Hand-over after the visit to an instrument rental firm.

They need an automatic liquid sampler for gas chromatographs: an injector tower, a tray for 100 vials and a controller. Sets go from client to client, are put up by one technician and run night after night by people who never read instructions.

**Duty**
- Run 100 vials unattended. Bring any vial to the needle within 15 s.
- Inject 1 to 5 µl in 1 µl steps, within 5 % at 1 µl. Keep the needle in the hot inlet under 0.5 s, its tip at least 25 mm below the septum nut's top.
- Piercing takes up to 10 N, pulling out 5 N.
- Syringe, bottles and vials are changed without tools.
- A 30 N shove at the tower's top must do no damage.

**Given interfaces**
- Vials 12 x 32 mm with 11 mm caps; four bottles 15 x 45 mm, 48 mm capped.
- 10 µl syringe: 6.5 mm barrel, needle 42 x 0.64 mm.
- Two inlets, the second 83 mm behind the first. M4 threads lie 23 mm right of them, 41.5 mm in front of the first inlet and 40 and 157.5 mm behind it. The seat there is 93 mm above the controller's shelf, on the left. The septum nut ends 27 mm above the seat and reaches 180 °C.
- Mains 230 V, 150 W. Vials are tempered by the laboratory's water bath: 5 to 40 °C, 0.3 bar, hose of 6 mm bore.

**Limits**
- 560 mm wide overall, 520 mm high above the seat.
- 16 kg in all, no unit over 9 kg.
- No oil or grease near samples. Methanol, hexane and acetone get spilled.
- IEC 61010-1. A stop key or opened syringe guard must stop motion without software.

We expect 3,000 sets a year. It is a middle-priced product: cost counts, but a day off hire counts more.

Our shop does turning, milling, sheet metal, printing, painting and final assembly. Suppliers cover castings, mouldings, extrusions, springs, gears, boards and cable sets.

The designer's answer:

**What the needle and the clients ask for**

A spring-loaded guide on the cap adds up to 4 N to the 10 N of piercing, so the needle drive and the vial's seat must take 14 N. The shove gives 30 N × 442 mm = 13.3 N m at the tower's foot. A vial weighs only about 5 g, so vials should travel and the syringe should stay over its inlet.

**Decisions**

1. **The tray stands still and an arm moves.** A turning tray needs no long arm, but it would drag the water hoses round. Four fixed racks of five rows by five vials make 100 in a tray 318 mm across. The arm turns about the tray's middle.

2. **A turret takes the vial under the needle.** The arm could hold the vial there itself, but 14 N at 212 mm is 3 N m, nine times the moment of its own weight. The turret has one vial pocket, four bottle pockets and an open side through which the syringe goes down to the inlet.

3. **The tower is turned by 27° on its bracket**, so the arm passes along its front. The electronics pod hangs over the tray: its underside is at 302 mm, the arm's top at 293 mm. That saves width at the price of a 9 mm gap.

4. **A post holds the tower.** It is 12 mm stainless steel in a milled socket 12 mm deep. The shove gives 13.3 N m / 170 mm³ = 78 MPa, with no help counted from the feet. A 4 mm pin in a brass disk stops the tower turning. The die-cast bracket screws to the chromatograph's three threads and leaves the rear inlet open. Off the post, on its feet alone, the tower would tip at about 5°, and IEC 61010-1 tilts standing equipment by 10°; wider feet would strike the tray's cover. So a loose stand goes with the set: a second post on a 5 mm aluminium plate of 152 × 150 mm. The tower's centre of mass is about 220 mm up, so 10° needs 220 × tan 10° = 39 mm from there to the plate's edge. The nearest edge is about 70 mm off, which is good for 17°.

5. **A belt drives the syringe carriage.** A screw of 10 mm lead would need 6,000 rpm for 1 m/s. A 20-tooth pulley moves 40 mm a turn, so 1,500 rpm is enough. The rated 40 N needs 40 × 6.37 mm = 0.25 N m; the NEMA 23 motor holds 0.4 N m at standstill. Its torque at 1,500 rpm on the 18 V rail must still be read from its curve. Four dry polymer bushes run on two 6 mm rods. The glass-filled polyamide carriage has a spine along its right edge, because the syringe hangs well below the bushes.

6. **A sprung foot guides the needle.** Over 41 mm, a 0.64 mm needle with a free tip buckles at about 2 N; with its tip guided, at about 19 N (Euler). The foot is PPS, since acetal melts below the septum nut's 180 °C. A fixed hook over the cap's rim strips the vial off the rising needle.

7. **A rack and pinion moves the plunger.** 7 N × 4.5 mm = 0.032 N m, from a NEMA 11 motor of 0.045 N m. One microlitre is 6 mm. A full step is 28.3 / 200 = 0.14 mm, or 0.024 µl. A solenoid pin enters a ladder at each dose and backs up the motor against the inlet's pressure. The pin has 0.5 mm of play, or 0.08 µl, so the motor must hold as well.

8. **The whole arm slides.** A fixed arm cannot serve radii from 74.5 to 212 mm. Two 6 mm rods inside the arm run through a steel saddle.
   - Reach: about 0.33 kg stands 100 mm out, giving 0.32 N m. On ears 34 mm apart the bushes rub with roughly 3.7 N; the drive gives 7 N.
   - Turn: 0.0045 kg m² brought to 90°/s in 0.1 s takes 0.07 N m. The NEMA 14 motor, geared 4:1 by belt, is rated at 0.3 N m there. Two 6803 bearings, 29 mm apart, carry the column.
   - Lift: a 20 mm motor with a 2 mm lead screw gives 5 N for a gripper and vial of about 0.25 N.
   - An arm that is leaned on lands on skids, and the turntable on the tray's collar.

9. **The turret sits on its motor.** Starting it takes under 0.01 N m; 0.15 N m is rated. The motor's bearings take 14 N × 35.5 mm = 0.5 N m of tilt, which saves a separate bearing.

10. **The racks hold the water.** Each row of pockets is a baffle from floor to deck. Between its welded ribs the 2 mm polypropylene floor spans 46 mm at most: 0.03 × 46² / (2 × 2²) = 8 MPa. A weir just under the deck drives the air out, and a gutter in the tray takes condensate.

11. **Stopping needs no processor.** The normally closed stop key, the syringe door's sensor or a broken lead clears a latch, which cuts the tower's motor bridges and the tray's supply.

**Making 3,000 a year**

- *Die-cast A380*: tower base, tower frame and injector bracket. They have 1 to 2° of draft on most walls and are milled only where position counts: the base's back, the post's socket and the tray's upstands.
- *Injection moulded*: covers, syringe door, pod, tray and arm with walls of about 2.5 mm, in flame-retardant PBT because acetone crazes PC and PC-ABS; PBT turret; acetal jaws and reach rack; polypropylene racks, 12,000 a year. The volume pays for the tools, and bosses and pockets come free.
- *Laser-cut and bent sheet*: controller chassis and cover, guard, tray bracket, saddle, drive plates and the stand's plate. Clinch nuts give the thin sheet its threads.
- *Turned*: spindle, bearing housing, column, both posts and column pulley. The pinions are turned and hobbed.
- *Bought*: motors, bearings, ground rods, belts, slip ring, fans, a 250 VA transformer, sensors, the syringe door's 3 mm pane of toughened glass, connectors and screws. Machine screws in the tower and tray have locking patches, because the sets travel.

**Leads and hoses**

One cable runs to the tower and one to the tray. The tray's 15-way plug cannot enter a tower's 9-way socket. A flat cable 1 mm thick rolls to the carriage with a 19 mm radius. A slip ring lets the arm turn without end. The water hoses never move.

**Assembly and service**

1. Fit out the chassis and slide its cover on from behind, with the earth lead attached.
2. Fit the carriage motor, idler and belt to the tower frame. Build the carriage aside, set it on the belt and push the rods in from above.
3. Add guard, fan and base, then pod and turret. The shell goes on last, so it comes off first, after four screws.
4. Build the arm on its saddle with the slip ring's ribbons plugged while it is open. Lower it into its bearings, then add pulley and belt.
5. Screw on brackets and pan, and snap in the racks. Set the tray on the controller, lower the tower over its stand's post and plug in both cables.

The user changes the syringe with two thumb screws, and lifts the turret off after undoing one round nut by hand.

**Check against the brief**

| Target | Verdict |
|---|---|
| 100 vials | met: 4 × 25; night after night unattended needs an endurance run |
| Given vials, bottles, hose, threads | met: bores 12.3 and 15.5 mm, barbs 7.6 mm, holes on the three threads |
| Vial brought within 15 s | about 8 s by rated speeds; to be tested, as the lift motor must turn at 30 rev/s |
| 1 to 5 µl, 5 % at 1 µl | steps met; accuracy to be tested |
| Under 0.5 s in the inlet | about 0.2 s by rated speeds; to be tested |
| Tip 25 mm deep | met: 33 mm |
| 10 N in, 5 N out | needle met: 10 of 19 N; drive at speed to be worked out; turret and hook to be tested |
| Changes without tools | met: thumb screws for the syringe, open pockets for bottles and vials |
| 30 N at the top | post met: 78 MPa, and annealed stainless yields at about 190 MPa; cast socket and the frame's lugs to be tested |
| 560 mm wide, 520 mm high | met: 498 and 461 mm |
| 16 kg, 9 kg a unit | unit met: controller about 7 kg; the set's estimated 15 kg with the stand is too near the limit to pass unweighed |
| 230 V, 150 W | rails give 6.5 A × 18 V = 117 W; input to be tested |
| Water at 0.3 bar | floor's 8 MPa is under polypropylene's yield of about 30 MPa, but creep at 40 °C is to be worked out and may ask for closer ribs; welds to be tested |
| 180 °C at the septum nut | met by the foot's PPS, which melts at about 280 °C; its glued rods and the turret above the nut to be tested |
| No oil or grease near samples | met by the dry bushes; the 6803 bearings must be ordered sealed, and the lift's screw in its brass nut needs a dry coating |
| Solvents | met by the PBT of the covers, the pod, the tray and the arm and by the syringe door's glass pane; the mouldings' warp and the polypropylene racks' swelling in hexane to be tested |
| Stop without software | missed: the circuit cuts the power by itself, but the carriage may sink until it has its brake; its run-on to be tested |
| IEC 61010-1 | to be tested; off the chromatograph the tower stands the tilt only on its loose stand, by calculation |
| Cost | not costed |

**Weak spots**

- At the hand-over the gripper passes the tower's door by an estimated 2 to 4 mm. The bracket's dowels must keep that; the play from arm to door is still to be added up.
- The carriage has no brake, so with the power cut only friction and the motor's detent hold it up. Opening the syringe door cuts it just as a hand goes in below the needle, so before release the belt's idler needs a brake that grips when the power goes; the motor has no room for one. The model doesn't have this brake. About 0.25 kg hangs on the belt, so it must hold at least 2.5 N × 6.37 mm = 0.016 N m. Still to be worked out are a shaft that turns with the idler, which now runs loose on a screw, the brake's seat on the sliding idler plate and its lead from the latched supply. The fan plate lies only 12 mm above the idler's axis.
- The carriage can push up to 60 N, which bends a needle that misses its hole. Before release the motor's current must be limited during piercing so that the steady push stays between the 14 N needed and the needle's 19 N; the blow that the moving carriage adds is to be tested.
- The stand helps only if it is used. People who never read instructions may put the tower down on its feet alone, and then it tips at about 5°. That stays open: the base needs a support that can't be left behind, such as a fold-out foot.
- The pod hangs on one folded plate. A sideways blow at its front is the load to test first.

design.py (build123d, millimetres) builds the pieces and their assembly, and ends with product, the parts list, where each made piece names the folder of its shop programs. Its other words: bodies: what moves as one, the first standing still; joins: how the copies of a body hold; joints: a tree, each at 0 in the pose drawn; stops: copies that meet at the end of a range; couples: gears, screws, belts and cables; springs: their two ends; cables: drawn only; order: each copy with the way it comes from, and how far; show: about six seconds of the product at work; yearly: how many are made in a year; spec: the ratings, loads, sizes and flows of such a product; turn: leaves its place by turning; drives: what moves each axis; tools: tool points with their payload; unit: two parts of one bought reducer or screw. Part 1 of 5:

FILE: design.py
"""Automatic liquid sampler for a gas chromatograph: injector tower, 100-vial tray on its brackets, and controller."""

import math
from collections import namedtuple

from build123d import *


# Every z is a height above the bench. The tower's x and y start at the middle of its front, the tray's and the
# arm's at the column, the controller's at the middle of its front.

# Mouldings, sheet, screws
WALL, RIB, DRAFT, FINE_DRAFT, CAST_DRAFT, CAST_FILLET, MILL_STOCK = 2.5, 1.6, 1, 0.6, 2, 0.8, 0.5
M3_CLEAR, M4_CLEAR, M25_CLEAR = 3.4, 4.5, 2.9
PILOT, SMALL_PILOT = 2.3, 1.7  # for 2.9 and 2.2 mm thread-forming screws
BOSS_D, WELL_D, CHAMFER = 6, 6.6, 0.5
BOARD_T, STANDOFF_D, STANDOFF_L = 1.6, 4.2, 8
MAGNET_D, MAGNET_H, MAGNET_SEAT = 4, 2, 4.1
CLINCH_D, INSERT_D, SMALL_INSERT_D = 4.2, 4, 3  # holes for M3 clinch nuts, and for M3 and M2 inserts
HALL_L, HALL_W, HALL_H, HALL_REACH = 16, 7, 3.5, 9  # reach: from its screw to its sensing spot
PIN_D, ROD_D, THIN_ROD_D, THIN_ROD_L = 2, 6, 3, 80
PIN_SEAT, PIN_RUN, THIN_ROD_RUN = PIN_D - 0.05, PIN_D + 0.1, THIN_ROD_D + 0.15  # for a knurled pin; for a pin that turns; for a rod that slides
HINGE_PIN_L, DOWEL_L, DOWEL_OUT, SHAFT_FLAT = 6, 10, 4, 0.5
BUSH_D, BUSH_BARB_D, BUSH_FLANGE_D, BUSH_FLANGE_T, BUSH_LUG_T = 7.2, 7.8, 11, 0.6, 4  # slit clip bearings
MODULE, PINION_TEETH, PLUNGER_RACK_W, PINION_OFF, BACKLASH = 0.5, 18, 4.5, 1.8, 0.1
PINION_L, PINION_SCREW_Z, PINION_SCREW_L = 7.5, 1.5, 2.5
PINION_R, TOOTH_PITCH = MODULE * PINION_TEETH / 2, MODULE * math.pi
BELT_PITCH, BELT_W, BELT_T, BELT_TOOTH = 2, 6, 0.65, 0.75  # GT2; a belt is drawn as its back, without its teeth

Clip = namedtuple("Clip", "groove outer t")
HINGE_CLIP, ROD_CLIP = Clip(1.5, 4, 0.4), Clip(2.3, 6, 0.6)  # DIN 6799

DSub = namedtuple("DSub", "ways shell jack_pitch")
DE9, DA15 = DSub(9, 17, 25), DSub(15, 25.3, 33.3)  # IEC 60807-3

Stepper = namedtuple("Stepper", "side corners length pitch screw pilot shaft reach rotor")
NEMA11 = Stepper(28, 37, 28, 23, 2.5, 22, 5, 9.5, 15)
NEMA14 = Stepper(35, 45, 28, 26, 3, 22, 5, 24, 18)
NEMA17 = Stepper(42, 50, 34, 31, 3, 38, 5, 20, 22)
NEMA23 = Stepper(56, 74, 40, 47.14, 5, 38, 6.35, 18, 28)

Pulley = namedtuple("Pulley", "teeth bore hub hub_h")
FLANGED, SET_SCREW_L = BELT_W / 2 + 1.5, 4  # half of a pulley's width

# Tower: base, frame and shell
TOWER_W, TOWER_D, TOWER_H, FOOT_H = 95, 76, 440, 5
HALF_W, SEAM_Y, FRAME_RIM, FRAME_IN = TOWER_W / 2, 67, 67.2, TOWER_D - WALL
BASE_FLOOR, BASE_TOP, BASE_NOTCH = 8, 30, 24
BASE_JOINT_Z, BASE_SCREW_X, BASE_DOWEL_X, BASE_DOWEL_D = 14, 30, 22, 3
BASE_DOWEL_FIT, BASE_SLOT_L, BASE_SLOT_DEPTH = BASE_DOWEL_D + 0.02, 4, DOWEL_OUT + 0.5
BASE_SCREWS, BASE_DOWELS = ([(side * x, BASE_JOINT_Z) for side in (-1, 1)] for x in (BASE_SCREW_X, BASE_DOWEL_X))
FRONT_FEET = [(x, 10) for x in (-33, 33)]  # on its feet alone the tower tips at about 5 degrees; the post holds it in use, and its stand on a bench
REAR_FEET = [(x, 61) for x in (-42, 0)]  # they keep off the hot inlet
LOCATING_PIN = (-33, 38)
STAND = (-95, 57, -45, 105)  # the loose plate that the tower stands on when it is off the chromatograph
POST_D, POST_Y, POST_LUGS = 12, 84, (50, 175)
DOOR_Z0, DOOR_Z1, DOOR_BACK, DOOR_LEFT_BACK, DOOR_GAP = 91, 309.5, 36, 9, 0.5
DOOR_HINGE, DOOR_KNUCKLE, DOOR_SWING_GAP, DOOR_OPEN = (44.5, 33.5), 3, 1.3, 108
DOOR_PANE, PANE_T, PANE_LAP = (13, 41, 97, 304), 3, 3  # toughened glass, glued in behind the door's window
DOOR_MAGNETS, SHELL_NOTCH_Y = {"catch": (-37, 182), "sensor": (-32, 296)}, 21
SHELL_SCREWS, SHELL_BOSS_Y = [(x, 73.5) for x in (-41.6, 41.6)], 57
VENT_Y, VENT_RINGS, VENT_ARCS = 33, ((16.5, 20.5), (24, 28)), ((-41, 62), (118, 221), (229, 311))
FAN_SIDE, FAN_PITCH, FAN_Z, FAN_H = 60, 50, 426.5, 10
FAN_SCREWS = [(x, VENT_Y - FAN_PITCH / 2) for x in (-FAN_PITCH / 2, FAN_PITCH / 2)]
FAN_SCREW_Z = 439.3
FAN_PLATE_SCREWS = [(x, 416) for x in (10, 26)]
PLATE_T = 1.5
GUARD_X, GUARD_Y, GUARD_Z0, GUARD_LEG_Z1, GUARD_Z1 = -44.2, 8, 174, 306, 391
GUARD_SCREWS = [(-34, z) for z in (186, 384)]
POD_SCREWS = [(45, 215), (26, 384), (55, 300)]
CABLE_PORT = (30, 46, 318, 366)
LOOP_Y, LOOP_W, LOOP_T, LOOP_LOW_Z, LOOP_FIXED_Z, LOOP_MOVING_Z = 26, 10, 1, 252, 298, 327  # the carriage's flat cable: where its bend begins, and its two clamps
CLAMP_T, CLAMP_H, CLAMP_BASE, CLAMP_REACH = 4, 10, 1, 11.5  # reach: from its screw to the cable's middle
LEAD_CLIPS, CLIP_REACH, CLIP_BORE, CLIP_T = [(-39, z) for z in (52, 90)], 8.5, 5.5, 1  # they keep the turret's two leads from its sweep

# Turret
TURRET_Y, TURRET_R, TURRET_Z0, TURRET_Z1, TURRET_WALL, HUB_D, HUB_Z = 27, 43.5, 25, 60, 2, 46, 70
POCKET_R, POCKET_STEP, POCKET_FIRST, BOTTLE_POCKETS = 35.5, 45, -28, 4
VIAL_BORE, BOTTLE_BORE, VIAL_FLOOR, BOTTLE_FLOOR = 12.3, 15.5, 40, 28  # 12 x 32 vials; 15 x 45 bottles, 48 high with their caps
FUNNEL_D, FUNNEL_H, FUNNEL_ANGLE, FUNNEL_R = 16, 4.5, 30, POCKET_R - 0.8  # it leads the vial into its pocket
POCKET_RIB_L, POCKET_RIB_H, POCKET_RIB_ANGLE = 12, 12, 38  # it stays the vial's pocket against the end of the deck
POCKET_ANGLES = [POCKET_FIRST - POCKET_STEP * k for k in range(BOTTLE_POCKETS + 1)]
SPINDLE_Z, SPINDLE_D, SPINDLE_H, SPINDLE_PILOT, SPINDLE_STUD, SPINDLE_L = 52, 18, 15.5, 8, 5, 24
SPINDLE_PILOT_H, SPINDLE_BORE_L, SPINDLE_SCREW_Z, DRIVE_PIN_R = 2, 11, 5, 6.5
NUT_D, NUT_H = 22, 6
TURRET_SENSOR, TURRET_SENSOR_Z = (-9, 59.5), 18
STRIPPER_SCREWS, STRIPPER_Z, STRIPPER_T, STRIPPER_EYE = [(x, 63) for x in (8, 20)], 78, 3, 8.4

# Carriage drive
LIFT_MOTOR = (-13, 133)
MOTOR_Y, BELT_Y, PULLEY_TEETH, BELT_LENGTH = 48, 59.5, 20, 600
CARRIAGE_PULLEY = Pulley(PULLEY_TEETH, NEMA23.shaft, 16, 5)
IDLER_Z = LIFT_MOTOR[1] + (BELT_LENGTH - PULLEY_TEETH * BELT_PITCH) / 2
IDLER_SCREWS, IDLER_T = [(-28, z) for z in (400, 416)], 2
ROD_Y, ROD_XS, ROD_Z, ROD_L = 62, (1.5, 37), 168, 240
LEDGE_T, BUFFER_T, STROKE = 6, 2, 120
CARRIAGE_SENSOR = (19, 380)

# Carriage, syringe and plunger
NEEDLE_X, NEEDLE_Y = 30.7, 44.75
DECK_Y, DECK_T, CARRIAGE_Z0 = 51.5, 3, 138
CARRIAGE_Z1 = ROD_Z + ROD_L - LEDGE_T - BUFFER_T
WIDE_Z = ROD_Z + LEDGE_T + BUFFER_T + STROKE
LUG_T, GUIDE_Y = 3.5, 46.5
BARREL_D, BARREL_Z, FLANGE_Z, FLANGE_T, NEEDLE_L, NEEDLE_D = 6.5, 137, 215, 2, 42, 0.64  # 10 microlitre syringe
BUTTON_D, BUTTON_Z, BUTTON_H = 7, 223, 4
LATCH_X, LATCH_Z, LATCH_T, LATCH_HEEL = 23, 208, 3, 0.3
SUPPORT_X, SUPPORT_LUG_Z, SUPPORT_TRAVEL, SUPPORT_ROD_L, KEY_ROD_Y, KEY_ROD_L = 39, 200, 38, 112, 39.5, 50
NEEDLE_FOOT_Z, NEEDLE_FOOT_D, NEEDLE_FOOT_H, FOOT_SOLE = 92, 6, 6, 2
PLUNGER_ROD_X, CARRIER_Z, CARRIER_H, PLUNGER_STROKE = 22, 221.5, 22, 48
PLUNGER_MOTOR, PLUNGER_MOTOR_Y = (23, 318), 41.5
SOLENOID_X, SOLENOID_Z, SOLENOID_L, SOLENOID_STROKE, LOCK_PIN_D = 1, 358, 20, 4, 3
DOSES, DOSE_STEP, LADDER_X, LADDER_Z0, LADDER_NOTCH = 5, 6, 25.5, 324.5, 3  # one to five microlitres
SIDE_RIB_X, SIDE_BOARD, SIDE_BOARD_SCREWS = 40.5, (16, 44, 212, 298), [(40.5, z) for z in (254, 286)]
SPINE_Y, SPINE_Z0, SPINE_Z1 = 37, SUPPORT_LUG_Z + 1, CARRIAGE_Z1 - 3
FIN_X, FIN_T, FIN_Y, FIN_Z0, FIN_Z1 = -2, 3, 18, 312, LOOP_MOVING_Z + CLAMP_H / 2 + 0.5  # it carries the moving end of the flat cable
THUMB_D, THUMB_H, THUMB_L = 9, 5, 8

# Electronics pod; its halves part at POD_X
POD_X, POD_HALF, POD_Y0, POD_Y1, POD_Z0, POD_Z1 = -74.5, 26.5, -75, 65, 190, 442
POD_MID = (POD_Z0 + POD_Z1) / 2
LIP_HALF, LIP_Y, LIP_DROP, LIP_WALL = 22.8, -86, 3, 1.8
POD_VENT_PITCH, POD_VENT_W, POD_SIDE_VENTS, POD_TOP_VENTS = 12, 2.6, 9, 11
POD_VENT_SPAN, POD_NOTCH_SPAN = (73, 112), (75, 113)  # from the pod's middle
POD_JOINT_SCREWS = [(-64, 275), (-64, 357), (54, 202), (54, 430)]
POD_GROMMET_Z, CABLE_D, GROMMET_D = 225, 7, 11
POD_BOARD, POD_BOARD_X = (-56, 14, 204, 428), 16
POD_BOARD_SCREWS = [*[(y, z) for y in (-44, 4) for z in (209, 423)], (-25, 296), (-44, 339)]
PANEL_Y, PANEL_T, PANEL_W, PANEL_H, PANEL_BOARD_Y = -85, 1.5, 41.4, 241.4, -78.3
PANEL_SCREWS = [(x, POD_MID + z) for x in (-17, 17) for z in (-114, 0, 114)]
KNOB_Z, DIP_ZS, KEY_ZS, LAMP_ZS = 413.5, (367, 327), (298, 225.5), (399.5, 272.5, 259, 245.5)
KEY_W, KEY_H, KEY_CAP, KEY_TRAVEL, DIP_W, DIP_H = 15, 19, 11, 1, 14, 7
POD_HINGE, POD_KNUCKLE_D, POD_DOOR_DEPTH, POD_DOOR_WALL, POD_DOOR_ANGLE = (-100.5, -77.5), 4.6, 16.5, 2.2, 102
POD_KNUCKLE_IN, POD_KNUCKLE_H, POD_SEAM, CATCH_D, CROWN_R = 3.3, 3.4, 0.5, 6, 175

# Tray
TRAY_X, TRAY_Y, TRAY_R, TRAY_Z0, TRAY_Z1, COLLAR_R, COLLAR_Z = -249, 233, 159, 153, 164, 57, 189
QUAD_R0, QUAD_R1, QUAD_Z0, QUAD_Z1, QUAD_WALL, QUAD_GAP, QUAD_RIM = 63, 147, 166, 190, 2, 1, 1.5
ROW_STEP, ROW_R0, ROW_PITCH, ROWS, VIAL_SEAT = 18, 74.5, 15.3, 5, 171
BARB_ANGLE, BARB_Z, BARB_L, BARB_D, BARB_STEM, BARB_BORE = 27, 175, 15, 7.6, 6.5, 4  # for hose of 6 mm bore
TAB_R, TAB_W, TAB_T, TAB_BARB = 150.4, 18, 1.4, 0.8
TOE_R, TOE_W, TOE_T, TOE_PLAY, LEDGE_R, FENCE_H, SILL_H = 57.5, 10, 2.5, 1, 60.2, 5, 1.5
WEIR_W, WEIR_D, WEIR_GAP, CORNER_RIB_R = 8, 5, 1.5, 95
GUTTER_R0, GUTTER_R1, GUTTER_H, GUTTER_WALL, DRAIN_ANGLE, DRAIN_D, DRAIN_BORE, DRAIN_Z = 143, 150.5, 3, 2.2, 82, 6.6, 4, 146
TRAY_SCREWS = [(x, y) for x in (-72, 72) for y in (-90, 90)]
DRIVE_Z, DRIVE_T, DRIVE_PLATE = 156, 2, (-62, 132, -53, 53)
DRIVE_SCREWS = [(x, y) for x in (-50, 50) for y in (-46, 46)]
TURN_MOTOR_X, TURN_SET, TURN_TEETH, TURN_BELT_Z = -34.6, 0.5, (20, 80), 141.5
MOTOR_PLATE_T, CLAMP_SCREWS = 2.5, [(TURN_MOTOR_X, y) for y in (-26, 26)]
BEARING_BORE, BEARING_D, BEARING_W = 17, 26, 5  # 6803
TURN_PULLEY, COLUMN_PULLEY = Pulley(TURN_TEETH[0], NEMA14.shaft, 14, 7), Pulley(TURN_TEETH[1], BEARING_BORE + 0.02, 26, 6)
HOUSING_Z, HOUSING_H, HOUSING_D, HOUSING_FLANGE_D, HOUSING_FLANGE_T, HOUSING_PCR = 153, 34, 32, 44, 3, 18.9
COLUMN_Z, COLUMN_BORE, COLUMN_NECK_D, COLUMN_FLANGE_D, COLUMN_FLANGE_T, COLUMN_FLAT = 137, 11, 19.5, 42, 4.5, (9, 15)
SLIP_RING_D, SLIP_RING_L, SLIP_SPINDLE_D, SLIP_SPINDLE_FLATS, SLIP_SPINDLE_L = 12.5, 24, 5, 4, 3.5
STAY_SCREWS, STAY_DROP = [(33, y) for y in (-12, 12)], 22
TRAY_BOARD, TRAY_BOARD_SCREWS = (42, 130, -46, 46), [(x, y) for x in (62, 125) for y in (-41, 41)]
TURN_SENSOR, TURN_MAGNET_R, TURN_LEAD_HOLE, LEAD_HOLE_D = (-HALL_REACH, 26), 21.5, (-12, -40), 16  # the hole passes a 4-way XH plug
TURN_MAGNET_L, TURN_MAGNET_SUNK, GROOVE_D = 8, 4, 1.2
TABLE_Z0, TABLE_Z1, SKID_Z, CHEEK_Z = 190, 209, 210, 218

# Arm: x runs outward along it, and its halves part at y = 0
ARM_ANGLE, ARM_HALF, ARM_Z0, TAIL_Z1, HEAD_Z1, TAIL_X, HEAD_X, NOSE_X = 190, 22, 210.5, 267, 293, -154, 22, 65
ARM_IN = ARM_HALF - WALL
REACH_IN, REACH_OUT, LIFT_UP, LIFT_DOWN = 9, 135, 12, 45  # going down beside the innermost vials takes 8 inward, the hand-over 134 outward
ARM_ROD_ZS, ARM_ROD_X, ARM_ROD_L = (218, 257), TAIL_X + 3, 188
ARM_SCREWS = [(TAIL_X + 4.5, 238), (35.5, 238), (31.5, 271)]
SADDLE_X0, SADDLE_X1, SADDLE_Y, SADDLE_Z1, REACH_MOTOR = -11.2, 23.2, 9, 263, (6, 238)
SADDLE_SCREWS = [(-14.4, 2.5), (-8, -11.5), (14, 1)]
RACK_X0, RACK_X1, RACK_Y, RACK_T, RACK_Z0, RACK_DROP = -136, 20, 14.2, 3, 216.5, 0.1  # it lies under its pitch line by the drop
RIBBON_Y, RIBBON_FLOOR, RIBBON_TOP, RIBBON_CLIP_X, RIBBON_BEND_X, RIBBON_R = 16, 246, 261.5, -50, -68, 7.5
RACK_SCREWS, RACK_PEGS, PEG_D, PEG_FIT = [(x, 220) for x in (-126, -61, 4)], [(x, 222) for x in (-118, -53, 12)], 3, 3.15
SCREW_X, LIFT_ROD_X, LIFT_ROD_Z, CAN_D, CAN_Z, CAN_H, LIFT_LEAD = 46, 59.5, 211.7, 20, 277.5, 12, 2
CAN_EAR_W, CAN_EAR_L, CAN_EAR_T = 7, 29, 0.8
SHELF_Z, SLIDE_TOP, WEB_T, LIFT_NUT_D = 259.5, 277, 3, 6
HEAD_BOARD, HEAD_BOARD_SCREWS, HEAD_BOARD_Y = (40, 61.5, 225.5, 275), [(58, 230), (43.5, 271)], RACK_Y + RACK_T
SADDLE_MAGNET, SADDLE_MAGNET_L, SLIDE_MAGNET, SLIDE_MAGNET_Y = (5.3, 229.5), 6, (LIFT_ROD_X - 0.3, 263.5), 10  # the head board senses both
MOTOR_SOCKET = (-6, -1, -17.5, -10.5, 3)  # x0, x1, y0, y1 and its height under the reach motor
VIAL_SENSOR, VIAL_WINDOW = (50, 13, 220), (14, 19, 217, 223)
GRIP_X, GRIP_Y, JAW_Z0, JAW_PLATE_X, JAW_YS = 77, 19, 219, 83, (12, 23)
NECK_D, LIP_H, JAW_NOTCH, JAW_SQUEEZE, JAW_VEE, JAW_VEE_W = 8, 2.5, 0.2, 0.3, 25, 4.4  # the neck of a vial with an 11 mm crimp cap
JAW_PIVOT, JAW_SPRING_Z, JAW_OPEN, JAW_X0, JAW_X1, FINGER_Y, FINGER_W = (69.3, 262), 270, 3, 67.5, 71, 15.3, 6
GRIP_COVER, COVER_WALL, JAW_PIN_L = (71.8, 86.8, -8, 22.8, 237, 277), 1.8, 10  # the cover stands out no further than the jaws, which pass the mounted tower's door
GRIP_SCREWS = [(0, z) for z in (245, 255)]

# Brackets, about the tray's axis
BRACKET_T, BRACKET_X0, BRACKET_X1, BRACKET_HALF, BRACKET_DROP = 2.5, -92, 164, 125, 101
WELL = (-66, 136, -57, 57)
UPSTAND_YS, UPSTAND_W, UPSTAND_T, UPSTAND_Z, BRACKET_TAB_L, BRACKET_DOWEL_D = (-110, 110), 16, 7, 144, 25, 4
BRACKET_SCREWS, BRACKET_DOWELS = [(y, z) for y in UPSTAND_YS for z in (106, 138)], [(y, 122) for y in UPSTAND_YS]
PLINTH_X0, PLINTH_X1, PLINTH_HALF, PLINTH_Z0, PLINTH_DROP, PLINTH_NOTCH = -131, 167.5, 131, 142, 101, (-45, 45, 146)
TRAY_CABLE_HOLE, TRAY_GROMMET_D = (85, 133.5), 14  # it passes a 4-way Micro-Fit plug
PAN, PAN_Z0, PAN_WALL, PAN_CORNER, PAN_NOTCH_Z = (-72, 142, -72, 72), 124.5, 2, 8, 135
PAN_SCREWS, PAN_VENTS, PAN_VENT_W = [(x, y) for x in (-40, 115) for y in (-79, 79)], [(58 + 8 * k, y) for k in range(9) for y in (-24, 24)], 2
# Injector bracket, about the tower's front
SHELF_X0, SHELF_X1, SHELF_Y0, SHELF_Y1, SHELF_Z0, SHELF_Z1, SHELF_T, SHELF_WALL = TRAY_X + BRACKET_X1, 43.5, 104, 383, 93, 112, 3, 2.6
INLET_AT, INLET_D, BACK_WALL_Z, MID_WALL_Y, MID_WALL_Z = (8, 216), 53, 154, 268, 123
SHELF_HOLES, SHELF_SINK, SHELF_LIP, SHELF_EYE = [(31, y) for y in (174.5, 256, 373.5)], 2.5, 1.5, (15, 364)
SHELF_BOSS, MOUNTING_L, RETAINER_Z = 18, 25, SHELF_Z0 + 2.5  # the screws go 8.5 into the chromatograph's M4 threads, and float up into their bosses until they are started
REAR_INLET_AT, REAR_INLET_STEP = (8, 299), (20, 302)
# At work the tower stands on the post with its needle over the inlet, turned so that the arm passes along its front
TOWER_MOUNT = Pos(*INLET_AT, SHELF_Z1) * Rot(0, 0, -27) * Pos(-NEEDLE_X, -NEEDLE_Y, 0)
POST_AT, DISK_AT = (tuple((TOWER_MOUNT * Pos(*at)).position)[:2] for at in ((0, POST_Y), LOCATING_PIN))
POST_BOSS_D, POST_SOCKET, POST_FLOOR, POST_RIB_YS = 20, 12, 3, (247, 274)
POST_L, DISK_D, DISK_H, DISK_SPIGOT, DISK_BORE = 190, 16, 4.5, 8, 4.1

# Controller
BOX_X, BOX_Y, BOX_W, BOX_H, BEZEL_D = -296.5, -4, 315, 124, 19
BOX_D, COVER_T, CHASSIS_T, CHASSIS_Z, BOX_BEND = 380, 1.2, 1.5, 5, 2
LOUVRES, LOUVRE_Z, LOUVRE_PITCH, LOUVRE_W, LOUVRE_DEPTH = 16, 36.3, 5.2, 2.2, 4.4
POWER_AT, POWER_W, POWER_H, POWER_TRAVEL = (-135.5, 19), 18, 8, 2
FAULT_AT, FAULT_W, FAULT_H = (128, 21.5), 13, 6.5
BEZEL_SCREWS = [(x, z) for x in (-90, 90) for z in (20, 112)]
COVER_SCREWS = [(x, y) for x in (-149, 149) for y in (50, 250)]
BOX_FEET = [(x, y) for x in (-125, 125) for y in (40, 350)]
TRANSFORMER_AT, TRANSFORMER_D, TRANSFORMER_H = (-70, 150), 115, 58
EARTH_STUDS, COVER_STUD = [(-135, 235), (-118, 235)], (40, 104)  # the cover's stud is at the end that leaves the chassis last
POWER_BOARD, POWER_BOARD_SCREWS = (15, 135, 90, 200), [(x, y) for x in (20, 130) for y in (95, 195)]
MAIN_BOARD, MAIN_BOARD_SCREWS = (-152, 152, 287, 377), [(x, y) for x in (-146, -17, 146) for y in (293, 352)]
DSUB_Z, JACK_H, DSUB_EAR, DSUB_PEG = 21, 5, 3, 9
TOWER_PORTS, TRAY_PORT, HOST_PORTS = [(135, DE9), (102, DE9)], (65, DA15), [(28, DE9), (-5, DE9)]  # the tray's plug fits no tower's socket
HEADER_XS, BANK_XS, CELL_AT = [-27 - 12 * k for k in range(6)], (-108, -134), (-100, 305)
MAINS_AT, BOX_FAN_AT, BOX_FAN_H = (-120, 75), (100, 80), 25
MAINS_W, MAINS_H, MAINS_L, MAINS_PLAY, MAINS_PITCH = 28, 32, 45, 0.5, 40  # body of an IEC 60320 C14 inlet with filter and fuse drawer
BOX_BOARD_Z, REAR_Y = CHASSIS_Z + STANDOFF_L, BOX_D - 2

# Where the leads plug into the boards
POWER_PLUGS = {"transformer": (23, 145), "main board": (75, 192), "fan": (112, 192)}
MAIN_PLUGS = {"power": (75, 296), "fault lamp": (125, 295)}
TOWER_PLUGS = {"cable": POD_GROMMET_Z, "turret motor": 254, "carriage motor": 277, "turret sensor": 292, "door sensor": 306, "carriage": 330, "carriage sensor": 356, "fan": 370}
PANEL_PLUG_Z = 347
CARRIAGE_PLUGS = {"loop": 291, "plunger motor": 272, "solenoid": 261}
TRAY_PLUGS = {"cable": (93, 38), "turn motor": (49, -27), "reach motor": (49, -11), "head": (49, 10), "turn sensor": (49, 30)}
HEAD_PLUGS = {"ribbon": (46, RIBBON_FLOOR + 1), "lift motor": (50, 265), "vial sensor": (51, 232)}


# ---------------------------------------------------------------- sketches and features

WAYS = {"x": Vector(1, 0, 0), "y": Vector(0, 1, 0), "z": Vector(0, 0, 1)}
PLANES = {"x": Plane.YZ, "y": Plane.XZ, "z": Plane.XY}
Hole = namedtuple("Hole", "at along d depth tap ream sink", defaults=(None, None, None))
Relief = namedtuple("Relief", "d length")
TAP_SHORT = 1.5  # a thread ends this far short of the drilled depth


def polar(r, angle):
    return r * math.cos(math.radians(angle)), r * math.sin(math.radians(angle))


def square(pitch, u=0, v=0):
    """The four corners of a bolt square."""
    return [(u + a * pitch / 2, v + b * pitch / 2) for a in (-1, 1) for b in (-1, 1)]


def outline(*corners):
    """A closed outline through (u, v) or (u, v, corner radius)."""
    points = [c[:2] for c in corners]
    area = sum(a[0] * b[1] - a[1] * b[0] for a, b in zip(points, points[1:] + points[:1]))
    with BuildSketch() as sketch:
        Polygon(*(points if area > 0 else points[::-1]), align=None)
        for u, v, r in (c for c in corners if len(c) == 3 and c[2]):
            fillet(sketch.vertices().sort_by_distance((u, v, 0))[0], r)
    return sketch.sketch


def rect(u0, u1, v0, v1, r=0):
    return outline((u0, v0, r), (u1, v0, r), (u1, v1, r), (u0, v1, r))


def rects(w, h, centres, r=0):
    with BuildSketch() as sketch:
        with Locations(*centres):
            RectangleRounded(w, h, r) if r else Rectangle(w, h)
    return sketch.sketch


def discs(d, centres=((0, 0),)):
    with BuildSketch() as sketch:
        with Locations(*centres):
            Circle(d / 2)
    return sketch.sketch


def slots(length, w, centres, angle=0):
    with BuildSketch() as sketch:
        with Locations(*centres):
            SlotOverall(length, w, rotation=angle)
    return sketch.sketch


def sector(r0, r1, start, end):
    """Part of a ring, anticlockwise from one angle to the other."""
    wedge = outline((0, 0), *(polar(2 * r1, start + (end - start) * k / 4) for k in range(5)))
    return (discs(2 * r1) - discs(2 * r0) if r0 else discs(2 * r1)) & wedge


def quarter(r0, r1, gap):
    """A quarter ring about +u whose straight sides stand back by gap."""
    tip = gap * math.sqrt(2)
    return (discs(2 * r1) - discs(2 * r0)) & outline((tip, 0), (tip + r1, -r1), (tip + r1, r1))


def bent(path, t, r):
    """The section of sheet bent at right angles. The path is one face, and the metal lies to its left."""
    ways = [(Vector(b) - Vector(a)).normalized() for a, b in zip(path, path[1:])]
    near, far = [], []
    for point, before, after in zip(path, [None, *ways], [*ways, None]):
        shift = sum((Vector(-w.Y, w.X) * t for w in (before, after) if w is not None), Vector())
        turn = 0 if before is None or after is None else round(before.cross(after).Z)
        near.append((*point, {0: 0, 1: r + t, -1: r}[turn]))
        far.append((point[0] + shift.X, point[1] + shift.Y, {0: 0, 1: r, -1: r + t}[turn]))
    return outline(*near, *far[::-1])


def pad(sketch, axis, start, end, draft=0, mode=Mode.ADD):
    """Extrudes a sketch along an axis; it is true at start and narrows by the draft. Its (u, v) are the two other axes."""
    placed = Pos(WAYS[axis] * start) * PLANES[axis].location * sketch
    return extrude(placed.faces(), abs(end - start), dir=WAYS[axis] * (end - start), taper=draft, mode=mode)


def cut(sketch, axis, start, end, draft=0):
    return pad(sketch, axis, start, end, draft, Mode.SUBTRACT)


def turned(profile, place=Location(), mode=Mode.ADD):
    """Revolves a profile of (radius, height) about the z axis of a place."""
    return revolve((place * Plane.XZ.location * outline(*profile)).faces(), Axis.Z.located(place), mode=mode)


def end_chamfer(d, z, way):
    """The two corners (radius, height) of the chamfer on a diameter that starts at z and runs the given way."""
    return [(d / 2 - CHAMFER, z), (d / 2, z + way * CHAMFER)]


def facing(point, z, x=None):
    """A place whose z axis points the given way."""
    return Plane(point, x_dir=x, z_dir=z).location


def drill(holes):
    """Drilled, reamed, tapped (at the major diameter) and countersunk holes."""
    for hole in holes:
        r = (hole.tap or hole.ream or hole.d) / 2
        mouth = [(hole.sink / 2, 0), (r, hole.sink / 2 - r)] if hole.sink else [(r, 0)]
        end = [(r, hole.depth - TAP_SHORT), (hole.d / 2, hole.depth - TAP_SHORT), (hole.d / 2, hole.depth)] if hole.tap else [(r, hole.depth)]
        turned([(0, 0), *mouth, *end, (0, hole.depth + 0.3 * hole.d)], facing(hole.at, hole.along), Mode.SUBTRACT)


def edges_at(part, axis, level):
    """The edges that lie in the plane at that level."""
    return ShapeList(e for e in part.edges() if all(abs((e @ t).dot(WAYS[axis]) - level) < 1e-4 for t in (0, 0.4, 1)))


def inside_corners(part, axis, level):
    """Those of them that are sharp inside corners."""
    def is_corner(edge):
        a, b = (face.normal_at(edge @ 0.5) for face in part.faces() if edge in face.edges())
        return a.dot(b) < 0.9 and part.is_inside(edge @ 0.5 + (a - b) * 0.05)

    return edges_at(part, axis, level).filter_by(is_corner)


def lug(section, axis, root, tip, across, r):
    """A moulded ear with draft, its tip rounded about the axis of its hole."""
    with BuildPart() as ear:
        pad(section, axis, root, tip, FINE_DRAFT)
        fillet(edges_at(ear, axis, tip).filter_by(across), r)
    return ear.part


def rack_teeth(first, last):
    """Corners (along, off the pitch line) of the teeth that follow the gaps at first to last pitches."""
    lean, half = math.tan(math.radians(20)), TOOTH_PITCH / 4 - BACKLASH / 2
    tooth = [(-half - 1.25 * MODULE * lean, -1.25 * MODULE), (-half + MODULE * lean, MODULE)]
    tooth += [(-s, h) for s, h in tooth[::-1]]
    return [((k + 0.5) * TOOTH_PITCH + s, h) for k in range(first, last + 1) for s, h in tooth]


def pulley_r(teeth):
    """The radius that a GT2 belt lies on."""
    return teeth * BELT_PITCH / math.pi / 2 - 0.25


# ---------------------------------------------------------------- injector tower

UP, DOWN, BACK, FRONT, RIGHT, LEFT = (0, 0, 1), (0, 0, -1), (0, 1, 0), (0, -1, 0), (1, 0, 0), (-1, 0, 0)
BASE_HOLES = [
    *[Hole((x, y, FOOT_H), UP, M3_CLEAR, 4, sink=6.8) for x, y in square(NEMA17.pitch, 0, TURRET_Y)],
    *[Hole((x, SEAM_Y, z), FRONT, 2.5, 9.5, tap=3) for x, z in BASE_SCREWS],
    *[Hole((x, SEAM_Y, z), FRONT, BASE_DOWEL_D - 0.1, 8, ream=BASE_DOWEL_FIT) for x, z in BASE_DOWELS[:1]],
    Hole((*TURRET_SENSOR, TURRET_SENSOR_Z), DOWN, 2.5, 8, tap=3),
    Hole((*LOCATING_PIN, FOOT_H), UP, 3.8, 9, ream=3.98),
]


BASE_JOINTS = [(side * (BASE_SCREW_X + BASE_DOWEL_X) / 2, BASE_JOINT_Z) for side in (-1, 1)]
BASE_JOINT_W, BASE_CAST_Y = BASE_SCREW_X - BASE_DOWEL_X + 8, SEAM_Y + 2 * MILL_STOCK


def make_tower_base(machined=True):
    """Its back is milled square to its underside, and takes the frame's two dowels in a hole and a slot."""
    with BuildPart() as base:
        pad(outline((-HALF_W, 0, 5), (HALF_W, 0, 5), (HALF_W, BASE_CAST_Y, 0.8), (-HALF_W, BASE_CAST_Y, 0.8)), "z", FOOT_H, BASE_TOP, DRAFT)
        cut(rect(-HALF_W + 2.5, HALF_W - 2.5, 2.5, SEAM_Y - 2.4, 2.5), "z", BASE_TOP, BASE_FLOOR, CAST_DRAFT)
        cut(rect(-HALF_W + 6, HALF_W - 6, -1, BASE_CAST_Y + 1), "z", BASE_TOP, BASE_NOTCH, CAST_DRAFT)  # the turret sweeps over it
        pad(rects(BASE_JOINT_W + 1, 5.5, [(x, SEAM_Y - 3.4) for x, _ in BASE_JOINTS], 1), "z", BASE_FLOOR, 19, CAST_DRAFT)
        pad(rects(7.5, 10, [(TURRET_SENSOR[0], SEAM_Y - 6.2)]), "z", BASE_FLOOR, TURRET_SENSOR_Z, CAST_DRAFT)
        pad(discs(8, [LOCATING_PIN]), "z", BASE_FLOOR, BASE_FLOOR + 3, CAST_DRAFT)
        fillet(edges_at(base, "z", BASE_FLOOR), CAST_FILLET)
        cut(rect(23.5, 43, 34, 57, 3), "z", FOOT_H, BASE_FLOOR, -CAST_DRAFT)  # inlet hole
        if machined:
            cut(rect(-HALF_W, HALF_W, SEAM_Y, BASE_CAST_Y), "z", FOOT_H, BASE_TOP)
            cut(slots(BASE_SLOT_L, BASE_DOWEL_FIT, BASE_DOWELS[1:]), "y", SEAM_Y, SEAM_Y - BASE_SLOT_DEPTH)
            drill(BASE_HOLES)
    return base.part


LEDGE_ZS = (ROD_Z, ROD_Z + ROD_L - LEDGE_T)
MOTOR_SCREWS = square(NEMA23.pitch, *LIFT_MOTOR)
FRAME_BACK_SCREWS = BASE_SCREWS + GUARD_SCREWS + FAN_PLATE_SCREWS
FRAME_HOLES = [
    *[Hole((x, TOWER_D, z), FRONT, M3_CLEAR, 10) for x, z in FRAME_BACK_SCREWS + SHELL_SCREWS],
    *[Hole((x, SEAM_Y, z), BACK, 2.5, 12, tap=3) for x, z in [*IDLER_SCREWS, CARRIAGE_SENSOR, *LEAD_CLIPS]],
    *[Hole((x, MOTOR_Y, z), BACK, 3.3, 20, tap=4) for x, z in MOTOR_SCREWS],
    *[Hole((x, ROD_Y, z + LEDGE_T + 0.4), DOWN, 5.8, 8, ream=6.02) for x in ROD_XS for z in LEDGE_ZS],
    *[Hole((x, TOWER_D, LEDGE_ZS[1] + LEDGE_T / 2), FRONT, 2.5, 14.5, tap=3) for x in ROD_XS],
    *[Hole((0, POST_Y, z + 5), DOWN, POST_D + 0.2, 6) for z in POST_LUGS],
    *[Hole((x, y, STRIPPER_Z + STRIPPER_T - 0.2), UP, 2.5, 8.5, tap=3) for x, y in STRIPPER_SCREWS],
    *[Hole((x, SEAM_Y, z), BACK, BASE_DOWEL_D - 0.1, DOWEL_L - DOWEL_OUT + 0.5, ream=BASE_DOWEL_D - 0.02) for x, z in BASE_DOWELS],
]


def make_tower_frame(drilled=True):
    with BuildPart() as frame:
        pad(rect(-HALF_W, HALF_W, FOOT_H, TOWER_H, 4), "y", FRAME_RIM, TOWER_D, CAST_DRAFT)
        fillet(edges_at(frame, "y", TOWER_D), 2.5)
        cut(rect(-HALF_W + WALL, HALF_W - WALL, FOOT_H + WALL, TOWER_H - WALL, 2), "y", FRAME_RIM, FRAME_IN, 2 * CAST_DRAFT)
        fillet(edges_at(frame, "y", FRAME_IN), 1)
        pad(discs(7.4, [*GUARD_SCREWS, *FAN_PLATE_SCREWS, *IDLER_SCREWS, CARRIAGE_SENSOR, *LEAD_CLIPS]), "y", FRAME_IN, SEAM_Y, 3)
        pad(discs(8.6, MOTOR_SCREWS), "y", FRAME_IN, MOTOR_Y, 1.5)
        for z in LEDGE_ZS:  # the guide rods' ledges
            pad(rect(-3.5, 43, z - 0.3, z + LEDGE_T + 0.3, 1), "y", FRAME_IN, ROD_Y - 6, 1.5)
        (x0, y), (x1, _) = STRIPPER_SCREWS
        pad(rect(x0 - 5, x1 + 5, STRIPPER_Z + STRIPPER_T - 0.2, STRIPPER_Z + 8, 1), "y", FRAME_IN, y - 4.5, 1)
        pad(rects(TOWER_W - 4, 2.2, [(0, z) for z in (240, 310)]), "y", FRAME_IN, 70.5, 3)  # cross ribs
        fillet(inside_corners(frame.part, "y", FRAME_IN), 0.5)
        pad(rects(8, 7.4, SHELL_SCREWS, 2), "y", FRAME_IN + 0.5, SEAM_Y, 3)
        pad(slots(BASE_JOINT_W, 8, BASE_JOINTS), "y", FRAME_IN + 0.5, SEAM_Y, 3)
        pad(rects(3.4, 17, [(x, z + 1) for x, z in BASE_SCREWS], 1), "y", FRAME_IN + 0.5, SEAM_Y, 3)  # the base bears on these above and below its screws
        pad(rects(POST_D + 8, 5, [(0, z + 2.5) for z in POST_LUGS], 1), "y", TOWER_D, POST_Y + POST_D / 2 + 3.5, 1.5)  # they slide over the post
        if drilled:
            drill(FRAME_HOLES)
    return frame.part


def top_vent():
    return Pos(0, VENT_Y) * sum((sector(*radii, *arc) for radii in VENT_RINGS for arc in VENT_ARCS), Sketch())


def shell_windows():
    """What the syringe door and the turret take out of the right and the left wall, as (y, z) outlines."""
    top, low, right, left = DOOR_Z1 + DOOR_GAP, DOOR_Z0 - DOOR_GAP, DOOR_BACK + DOOR_SWING_GAP, DOOR_LEFT_BACK + DOOR_GAP
    turret = [(SHELL_NOTCH_Y, 69), (30, 67.5), (30, 62.5), (23.5, 61), (23.5, BASE_TOP - 1), (-1, BASE_TOP - 1), (-1, top + 0.4)]
    return outline(*turret, (right, top), (right, low), (SHELL_NOTCH_Y, low)), outline(*turret, (left, top + 0.3), (left, DOOR_Z0), (SHELL_NOTCH_Y, low - 13))


def grown(extent, by):
    u0, u1, v0, v1 = extent
    return u0 - by, u1 + by, v0 - by, v1 + by


def shell_ports():
    """For the pod's bosses and leads. They are open to the rear, so that the shell comes off and the pod stays."""
    ports = [(y - 4, z - 4, z + 4) for y, z in POD_SCREWS] + [(CABLE_PORT[0] - 3, *grown(CABLE_PORT, 3)[2:])]
    return sum((outline((y, z0, 3.9), (TOWER_D, z0 - 0.8), (TOWER_D, z1 + 0.8), (y, z1, 3.9)) for y, z0, z1 in ports), Sketch())


def shell_bosses():
    """They stand on the side walls."""
    return sum((rect(*sorted((x - math.copysign(BOSS_D / 2, x), math.copysign(HALF_W - 1.5, x))), z - BOSS_D / 2, z + BOSS_D / 2) for x, z in SHELL_SCREWS), Sketch())


def make_column_shell():
    inside, hinge_x = HALF_W - WALL, DOOR_HINGE[0]
    with BuildPart() as shell:
        pad(outline((-HALF_W, 0), (HALF_W, 0), (HALF_W, TOWER_H, 4), (-HALF_W, TOWER_H, 4)), "y", SEAM_Y, 0, FINE_DRAFT)
        fillet(edges_at(shell, "y", 0).filter_by(lambda e: e.center().Z > 10), 3)
        cut(outline((-inside, -5), (inside, -5), (inside, TOWER_H - WALL, 1.8), (-inside, TOWER_H - WALL, 1.8)), "y", SEAM_Y, WALL, FINE_DRAFT)
        cut(rect(-50, 50, -1, BASE_TOP + 0.2), "y", -1, SEAM_Y)
        for window, side in zip(shell_windows(), (1, -1)):
            cut(window, "x", 0, 50 * side)
        pad(rects(7, 2, [(x, FAN_Z + FAN_H + 1) for x, _ in FAN_SCREWS]), "y", 2, 13)  # the fan's seats
        pad(outline((hinge_x - 3.4, 2), (inside + 0.5, 2), (inside + 0.5, DOOR_BACK + DOOR_GAP), (hinge_x - 3, DOOR_BACK + DOOR_GAP)), "z", DOOR_Z1 + DOOR_GAP, DOOR_Z1 + DOOR_GAP + DOOR_KNUCKLE)
        pad(rect(hinge_x - 3, inside + 0.5, DOOR_Z0 - DOOR_GAP - DOOR_KNUCKLE, DOOR_Z0 - DOOR_GAP), "y", SHELL_NOTCH_Y, DOOR_BACK + DOOR_GAP)
        for z, way in ((DOOR_Z1, 1), (DOOR_Z0, -1)):
            cut(discs(PIN_RUN, [DOOR_HINGE]), "z", z, z + way * (DOOR_GAP + DOOR_KNUCKLE))
        cut(top_vent(), "z", TOWER_H, TOWER_H - 3.6)
        cut(rect(-33.5, 33.5, 4, 64.5) - rect(-32.5, 32.5, 3, 63.5), "z", TOWER_H, TOWER_H - 1.1)  # outline of the vent panel
        for x, y in FAN_SCREWS:
            turned([(0, 1), (3.4, 1), (3.4, 0), (M3_CLEAR / 2, -1.7), (M3_CLEAR / 2, -3), (0, -3)], Pos(x, y, FAN_SCREW_Z), Mode.SUBTRACT)
        cut(shell_ports(), "x", -50, -40)
        pad(shell_bosses(), "y", SHELL_BOSS_Y, SEAM_Y, DRAFT)
        for x, z in SHELL_SCREWS:  # a flat strip leads from each boss to the turret's window
            strip = [(inside - 1, SHELL_BOSS_Y), (inside + 1, SHELL_BOSS_Y), (inside + 1, SHELL_NOTCH_Y), (inside - 0.6, SHELL_NOTCH_Y)]
            pad(outline(*[(math.copysign(u, x), y) for u, y in strip]), "z", z - BOSS_D / 2, z + BOSS_D / 2)
        cut(discs(PILOT, SHELL_SCREWS), "y", SEAM_Y, SHELL_BOSS_Y + 1.5, FINE_DRAFT)
    return shell.part


DOOR_PIN_ZS = (DOOR_Z0 - DOOR_GAP / 2, DOOR_Z1 + DOOR_GAP / 2)


def make_syringe_door():
    """Its pins lie free in their lugs, so that nothing strains the plastic; a clip in each hinge's gap keeps them."""
    inside = HALF_W - WALL
    with BuildPart() as door:
        pad(rect(-HALF_W + 0.3, HALF_W - 0.3, DOOR_Z0, DOOR_Z1 + 5), "y", DOOR_BACK, 0, FINE_DRAFT)
        fillet(edges_at(door, "y", 0).filter_by(Axis.Z), 4)
        cut(rect(-inside + 0.3, inside - 0.3, DOOR_Z0 + WALL, DOOR_Z1 + 10), "y", DOOR_BACK, WALL, FINE_DRAFT)
        cut(rect(-50, 50, DOOR_Z1, DOOR_Z1 + 10), "y", -1, DOOR_BACK)
        cut(rect(-50, inside - 1.5, DOOR_Z0 - 1, DOOR_Z1), "y", DOOR_LEFT_BACK, DOOR_BACK)
        for z, way in ((DOOR_Z0, 1), (DOOR_Z1, -1)):  # hinge lugs, with their draft on the inside
            tip, root, eye = z + way * DOOR_KNUCKLE, z + way * (DOOR_KNUCKLE + 0.4), DOOR_HINGE[1] - 1.2
            with BuildPart():
                pad(outline((inside - 3.4, 2), (inside + 0.5, 2), (inside + 0.5, DOOR_BACK), (inside - 3, DOOR_BACK, 2.4)), "z", z, root)
                pad(outline((2, z), (DOOR_BACK, z), (DOOR_BACK, tip), (eye, tip), (2, root)), "x", 0, HALF_W, mode=Mode.INTERSECT)
            cut(discs(PIN_RUN, [DOOR_HINGE]), "z", z, tip)
        for z in (DOOR_Z0 + DOOR_KNUCKLE, DOOR_Z1 - DOOR_KNUCKLE - 7):  # room to start the pins
            cut(rect(inside - 1, DOOR_HINGE[0] + 1.1, z, z + 7), "y", DOOR_BACK, DOOR_HINGE[1] - 1.2)
        pad(rect(-52, -inside - 0.5, DOOR_Z0 + 1, POD_Z0 - 1, 1), "y", DOOR_LEFT_BACK, DOOR_LEFT_BACK - WALL)  # finger tab
        pad(discs(6.6, DOOR_MAGNETS.values()), "y", WALL, GUARD_Y - 0.3, DRAFT)
        cut(discs(MAGNET_SEAT, DOOR_MAGNETS.values()), "y", GUARD_Y - 0.3 - MAGNET_H, GUARD_Y)
        cut(rect(*grown(DOOR_PANE, -PANE_LAP), 2), "y", 0, WALL)  # window; the pane lies behind it
    return door.part


FIXED_CLAMP, MOVING_CLAMP = ((LOOP_Y + CLAMP_REACH, z) for z in (LOOP_FIXED_Z, LOOP_MOVING_Z))
DOOR_SENSOR, EDGING_T = (DOOR_MAGNETS["sensor"][0], DOOR_MAGNETS["sensor"][1] - HALL_REACH), 0.8


def make_guard():
    """Carries the pod, and keeps fingers from the cable loop. One of the door's magnets holds on it; the other faces the sensor through a hole."""
    with BuildPart() as guard:
        pad(bent([(-28, SEAM_Y), (GUARD_X, SEAM_Y), (GUARD_X, GUARD_Y), (-11, GUARD_Y)], PLATE_T, PLATE_T), "z", GUARD_Z0, GUARD_Z1)
        cut(rect(0, GUARD_Y + 6, GUARD_LEG_Z1, GUARD_Z1), "x", -50, 0)
        cut(rect(*grown(CABLE_PORT, EDGING_T), 5 + EDGING_T) + discs(CLINCH_D, POD_SCREWS) + discs(3, [FIXED_CLAMP]), "x", -50, -40)
        cut(discs(8, [DOOR_MAGNETS["sensor"]]) + discs(CLINCH_D, [DOOR_SENSOR]), "y", GUARD_Y, GUARD_Y + PLATE_T)
        cut(discs(CLINCH_D, GUARD_SCREWS), "y", SEAM_Y - PLATE_T, SEAM_Y)
    return guard.part

def make_fan_plate():
    with BuildPart() as plate:
        pad(bent([(SEAM_Y, 411), (SEAM_Y, FAN_Z), (3.5, FAN_Z)], PLATE_T, PLATE_T), "x", -32, 32)
        cut(rect(-33, 2, SEAM_Y - 5, SEAM_Y), "z", 400, FAN_Z)
        cut(discs(50, [(0, VENT_Y)]) + discs(CLINCH_D, FAN_SCREWS), "z", FAN_Z - PLATE_T, FAN_Z)
        cut(discs(CLINCH_D, FAN_PLATE_SCREWS), "y", SEAM_Y - PLATE_T, SEAM_Y)
    return plate.part


IDLER_AT = (LIFT_MOTOR[0], IDLER_Z)


def make_idler_plate():
    """Its slots tension the carriage belt."""
    with BuildPart() as plate:
        pad(outline((-33, 394, 2), (-23, 394, 2), (-7, IDLER_Z - 5, 2), (-7, 422, 2), (-33, 422, 2)), "y", SEAM_Y - IDLER_T, SEAM_Y)
        cut(slots(7, M3_CLEAR, IDLER_SCREWS, 90) + discs(CLINCH_D, [IDLER_AT]), "y", SEAM_Y - IDLER_T, SEAM_Y)
    return plate.part


TURRET_SPAN = (POCKET_ANGLES[-1] - 29, POCKET_FIRST + 8)
BOTTLES = [polar(POCKET_R, a) for a in POCKET_ANGLES[1:]]
VIAL, FUNNEL = polar(POCKET_R, POCKET_FIRST), polar(FUNNEL_R, POCKET_FIRST)


def turret_opening():
    """The skirt's open side."""
    return sector(HUB_D / 2, TURRET_R + 6, POCKET_FIRST - 14, TURRET_SPAN[0] + 360)


def make_turret():
    skin, deck = TURRET_WALL, TURRET_Z1 - TURRET_WALL
    with BuildPart() as turret:
        pad(discs(2 * TURRET_R), "z", TURRET_Z0, TURRET_Z1, FINE_DRAFT)
        cut(discs(2 * (TURRET_R - skin)), "z", TURRET_Z0, deck, FINE_DRAFT)
        cut(turret_opening(), "z", TURRET_Z0, deck, FINE_DRAFT)
        cut(sector(HUB_D / 2 + 1, 50, TURRET_SPAN[1] + 9, TURRET_SPAN[0] + 360), "z", deck, TURRET_Z1)
        cup = discs(BOTTLE_BORE + 3.4, [(POCKET_R, 0)]) + rects(8, BOTTLE_BORE + 3.4, [(POCKET_R + 4, 0)])  # its sides run straight into the skirt
        for angle in POCKET_ANGLES[1:]:
            pad(Rot(0, 0, angle) * cup, "z", deck, TURRET_Z0, FINE_DRAFT)
        pad(discs(VIAL_BORE + 3.4, [VIAL]), "z", deck, VIAL_FLOOR - skin, FINE_DRAFT)
        pad(discs(FUNNEL_D + 1.4, [FUNNEL]), "z", deck, TURRET_Z1 - FUNNEL_H - 0.5, FINE_DRAFT)
        pad(Pos(*VIAL) * Rot(0, 0, POCKET_RIB_ANGLE) * rect(0, POCKET_RIB_L, -RIB / 2, RIB / 2), "z", deck, deck - POCKET_RIB_H, FINE_DRAFT)
        pad(discs(2 * TURRET_R), "z", TURRET_Z0, TURRET_Z1, FINE_DRAFT, Mode.INTERSECT)
        turned([(0, deck), (HUB_D / 2 + 0.2, deck), (HUB_D / 2, HUB_Z, 1.5), (0, HUB_Z)])
        cut(discs(HUB_D - 2 * skin), "z", deck, HUB_Z - WALL, DRAFT)
        for angle in POCKET_ANGLES:
            bore, floor = (VIAL_BORE, VIAL_FLOOR) if angle == POCKET_FIRST else (BOTTLE_BORE, BOTTLE_FLOOR)
            place = Rot(0, 0, angle) * Pos(POCKET_R, 0, 0)
            mouth = [(bore / 2 + 0.2, TURRET_Z1)] if angle == POCKET_FIRST else [(bore / 2 + 0.2, deck + 0.8), (bore / 2 + 1, TURRET_Z1)]
            turned([(0, floor), (bore / 2 - 0.1, floor), *mouth, (0, TURRET_Z1)], place, Mode.SUBTRACT)
            if angle != POCKET_FIRST:  # a window shows each bottle's level
                cut(place * rect(0, 12, -5.6, 5.6), "z", TURRET_Z1, floor, FINE_DRAFT)
                extrude((place * Plane.YZ.location * outline((0, TURRET_Z1 - 14), (8, TURRET_Z1), (-8, TURRET_Z1))).faces(), 12, mode=Mode.SUBTRACT)
                cut(discs(2.6, [polar(HUB_D / 2 + 1.6, angle)]), "z", deck, TURRET_Z1)
        cut(discs(FUNNEL_D, [FUNNEL]), "z", TURRET_Z1, TURRET_Z1 - FUNNEL_H, FUNNEL_ANGLE)
        cut(discs(MAGNET_SEAT, [BOTTLES[2]]), "z", TURRET_Z0, TURRET_Z0 + MAGNET_H)
        cut(discs(SPINDLE_PILOT + 0.1) + slots(2.8, PIN_D + 0.1, [(DRIVE_PIN_R, 0)]), "z", HUB_Z - WALL, HUB_Z)
    return turret.part


SPINDLE_HOLES = [Hole((-SPINDLE_D / 2, 0, SPINDLE_SCREW_Z), RIGHT, 2.5, 9.5, tap=3), Hole((DRIVE_PIN_R, 0, SPINDLE_H), DOWN, 1.9, 4.5, ream=PIN_D - 0.02)]
SPINDLE_NECK, SPINDLE_RELIEF = SPINDLE_H + SPINDLE_PILOT_H, Relief(3.9, 1.5)
SPINDLE_BORE = Hole((0, 0, 0), UP, 4.9, SPINDLE_BORE_L, ream=NEMA17.shaft + 0.02)
SPINDLE_PROFILE = [*end_chamfer(SPINDLE_STUD, SPINDLE_L, -1), (SPINDLE_STUD / 2, SPINDLE_NECK), *end_chamfer(SPINDLE_PILOT, SPINDLE_NECK, -1), (SPINDLE_PILOT / 2, SPINDLE_H),
                   (SPINDLE_D / 2, SPINDLE_H)]


def make_turret_spindle():
    with BuildPart() as spindle:
        turned([(0, SPINDLE_L), *SPINDLE_PROFILE, *end_chamfer(SPINDLE_D, 0, 1)[::-1], (0, 0)])
        cut(discs(SPINDLE_STUD) - discs(SPINDLE_RELIEF.d), "z", SPINDLE_NECK, SPINDLE_NECK + SPINDLE_RELIEF.length)
        drill([SPINDLE_BORE, *SPINDLE_HOLES])
    return spindle.part


def make_turret_nut():
    with BuildPart() as nut:
        Cylinder(NUT_D / 2, NUT_H, align=(Align.CENTER, Align.CENTER, Align.MIN))
        chamfer(nut.edges().filter_by(GeomType.CIRCLE), CHAMFER)
        cut(discs(SPINDLE_STUD), "z", 0, NUT_H)
    return nut.part


def make_stripper_arm():
    """Its hook stands over the rim of the cap, and stops a vial that the needle lifts. The turret's hub rises past it."""
    with BuildPart() as arm:
        pad(outline((3, 67.5, 3), (25, 67.5, 3), (25, 58, 2), (23, 56), (23, 44, 1), (NEEDLE_X, 44), (28, 37, 1), (3, 37)), "z", 0, STRIPPER_T, CAST_DRAFT)
        cut(discs(HUB_D + 4, [(0, TURRET_Y)]) + discs(STRIPPER_EYE, [(NEEDLE_X, NEEDLE_Y)]), "z", 0, STRIPPER_T)
        drill([Hole((x, y, 0), UP, M3_CLEAR, STRIPPER_T, sink=6.8) for x, y in STRIPPER_SCREWS])
    return arm.part


DECK_BACK = DECK_Y + DECK_T
BUSH_LUG_ZS = (WIDE_Z + BUSH_FLANGE_T, CARRIAGE_Z1 - BUSH_FLANGE_T - BUSH_LUG_T)
PLUNGER_LUG_ZS = (CARRIER_Z - LUG_T, CARRIER_Z + CARRIER_H + PLUNGER_STROKE)
BELT_X = LIFT_MOTOR[0] + pulley_r(PULLEY_TEETH)
PLUNGER_SCREWS = square(NEMA11.pitch, *PLUNGER_MOTOR)
SOLENOID_SCREWS = [(SOLENOID_X + x, SOLENOID_Z) for x in (5, 15)]
CARRIAGE_MAGNET = (CARRIAGE_SENSOR[0], CARRIAGE_SENSOR[1] - HALL_REACH)
BARREL_FRONT = NEEDLE_Y - BARREL_D / 2


CARRIAGE_HOLES = [
    *[Hole((SUPPORT_X, GUIDE_Y, z), UP, THIN_ROD_D + 0.1, LUG_T + 0.5) for z in (CARRIAGE_Z0, SUPPORT_LUG_Z)],
    Hole((SUPPORT_X, KEY_ROD_Y, CARRIAGE_Z0), UP, THIN_ROD_D + 0.2, LUG_T + 0.5),
    *[Hole((PLUNGER_ROD_X, GUIDE_Y, z + LUG_T), DOWN, 2.9, LUG_T, ream=THIN_ROD_D + 0.03) for z in PLUNGER_LUG_ZS[::-1]],
    Hole((FIN_X, *MOVING_CLAMP), RIGHT, M3_CLEAR, FIN_T + 0.5),
]


def bush_seats():
    """The left one is a slot, which takes up an error in the rods' pitch."""
    return slots(BUSH_D + 0.4, BUSH_D, [(ROD_XS[0], ROD_Y)]) + discs(BUSH_D, [(ROD_XS[1], ROD_Y)])
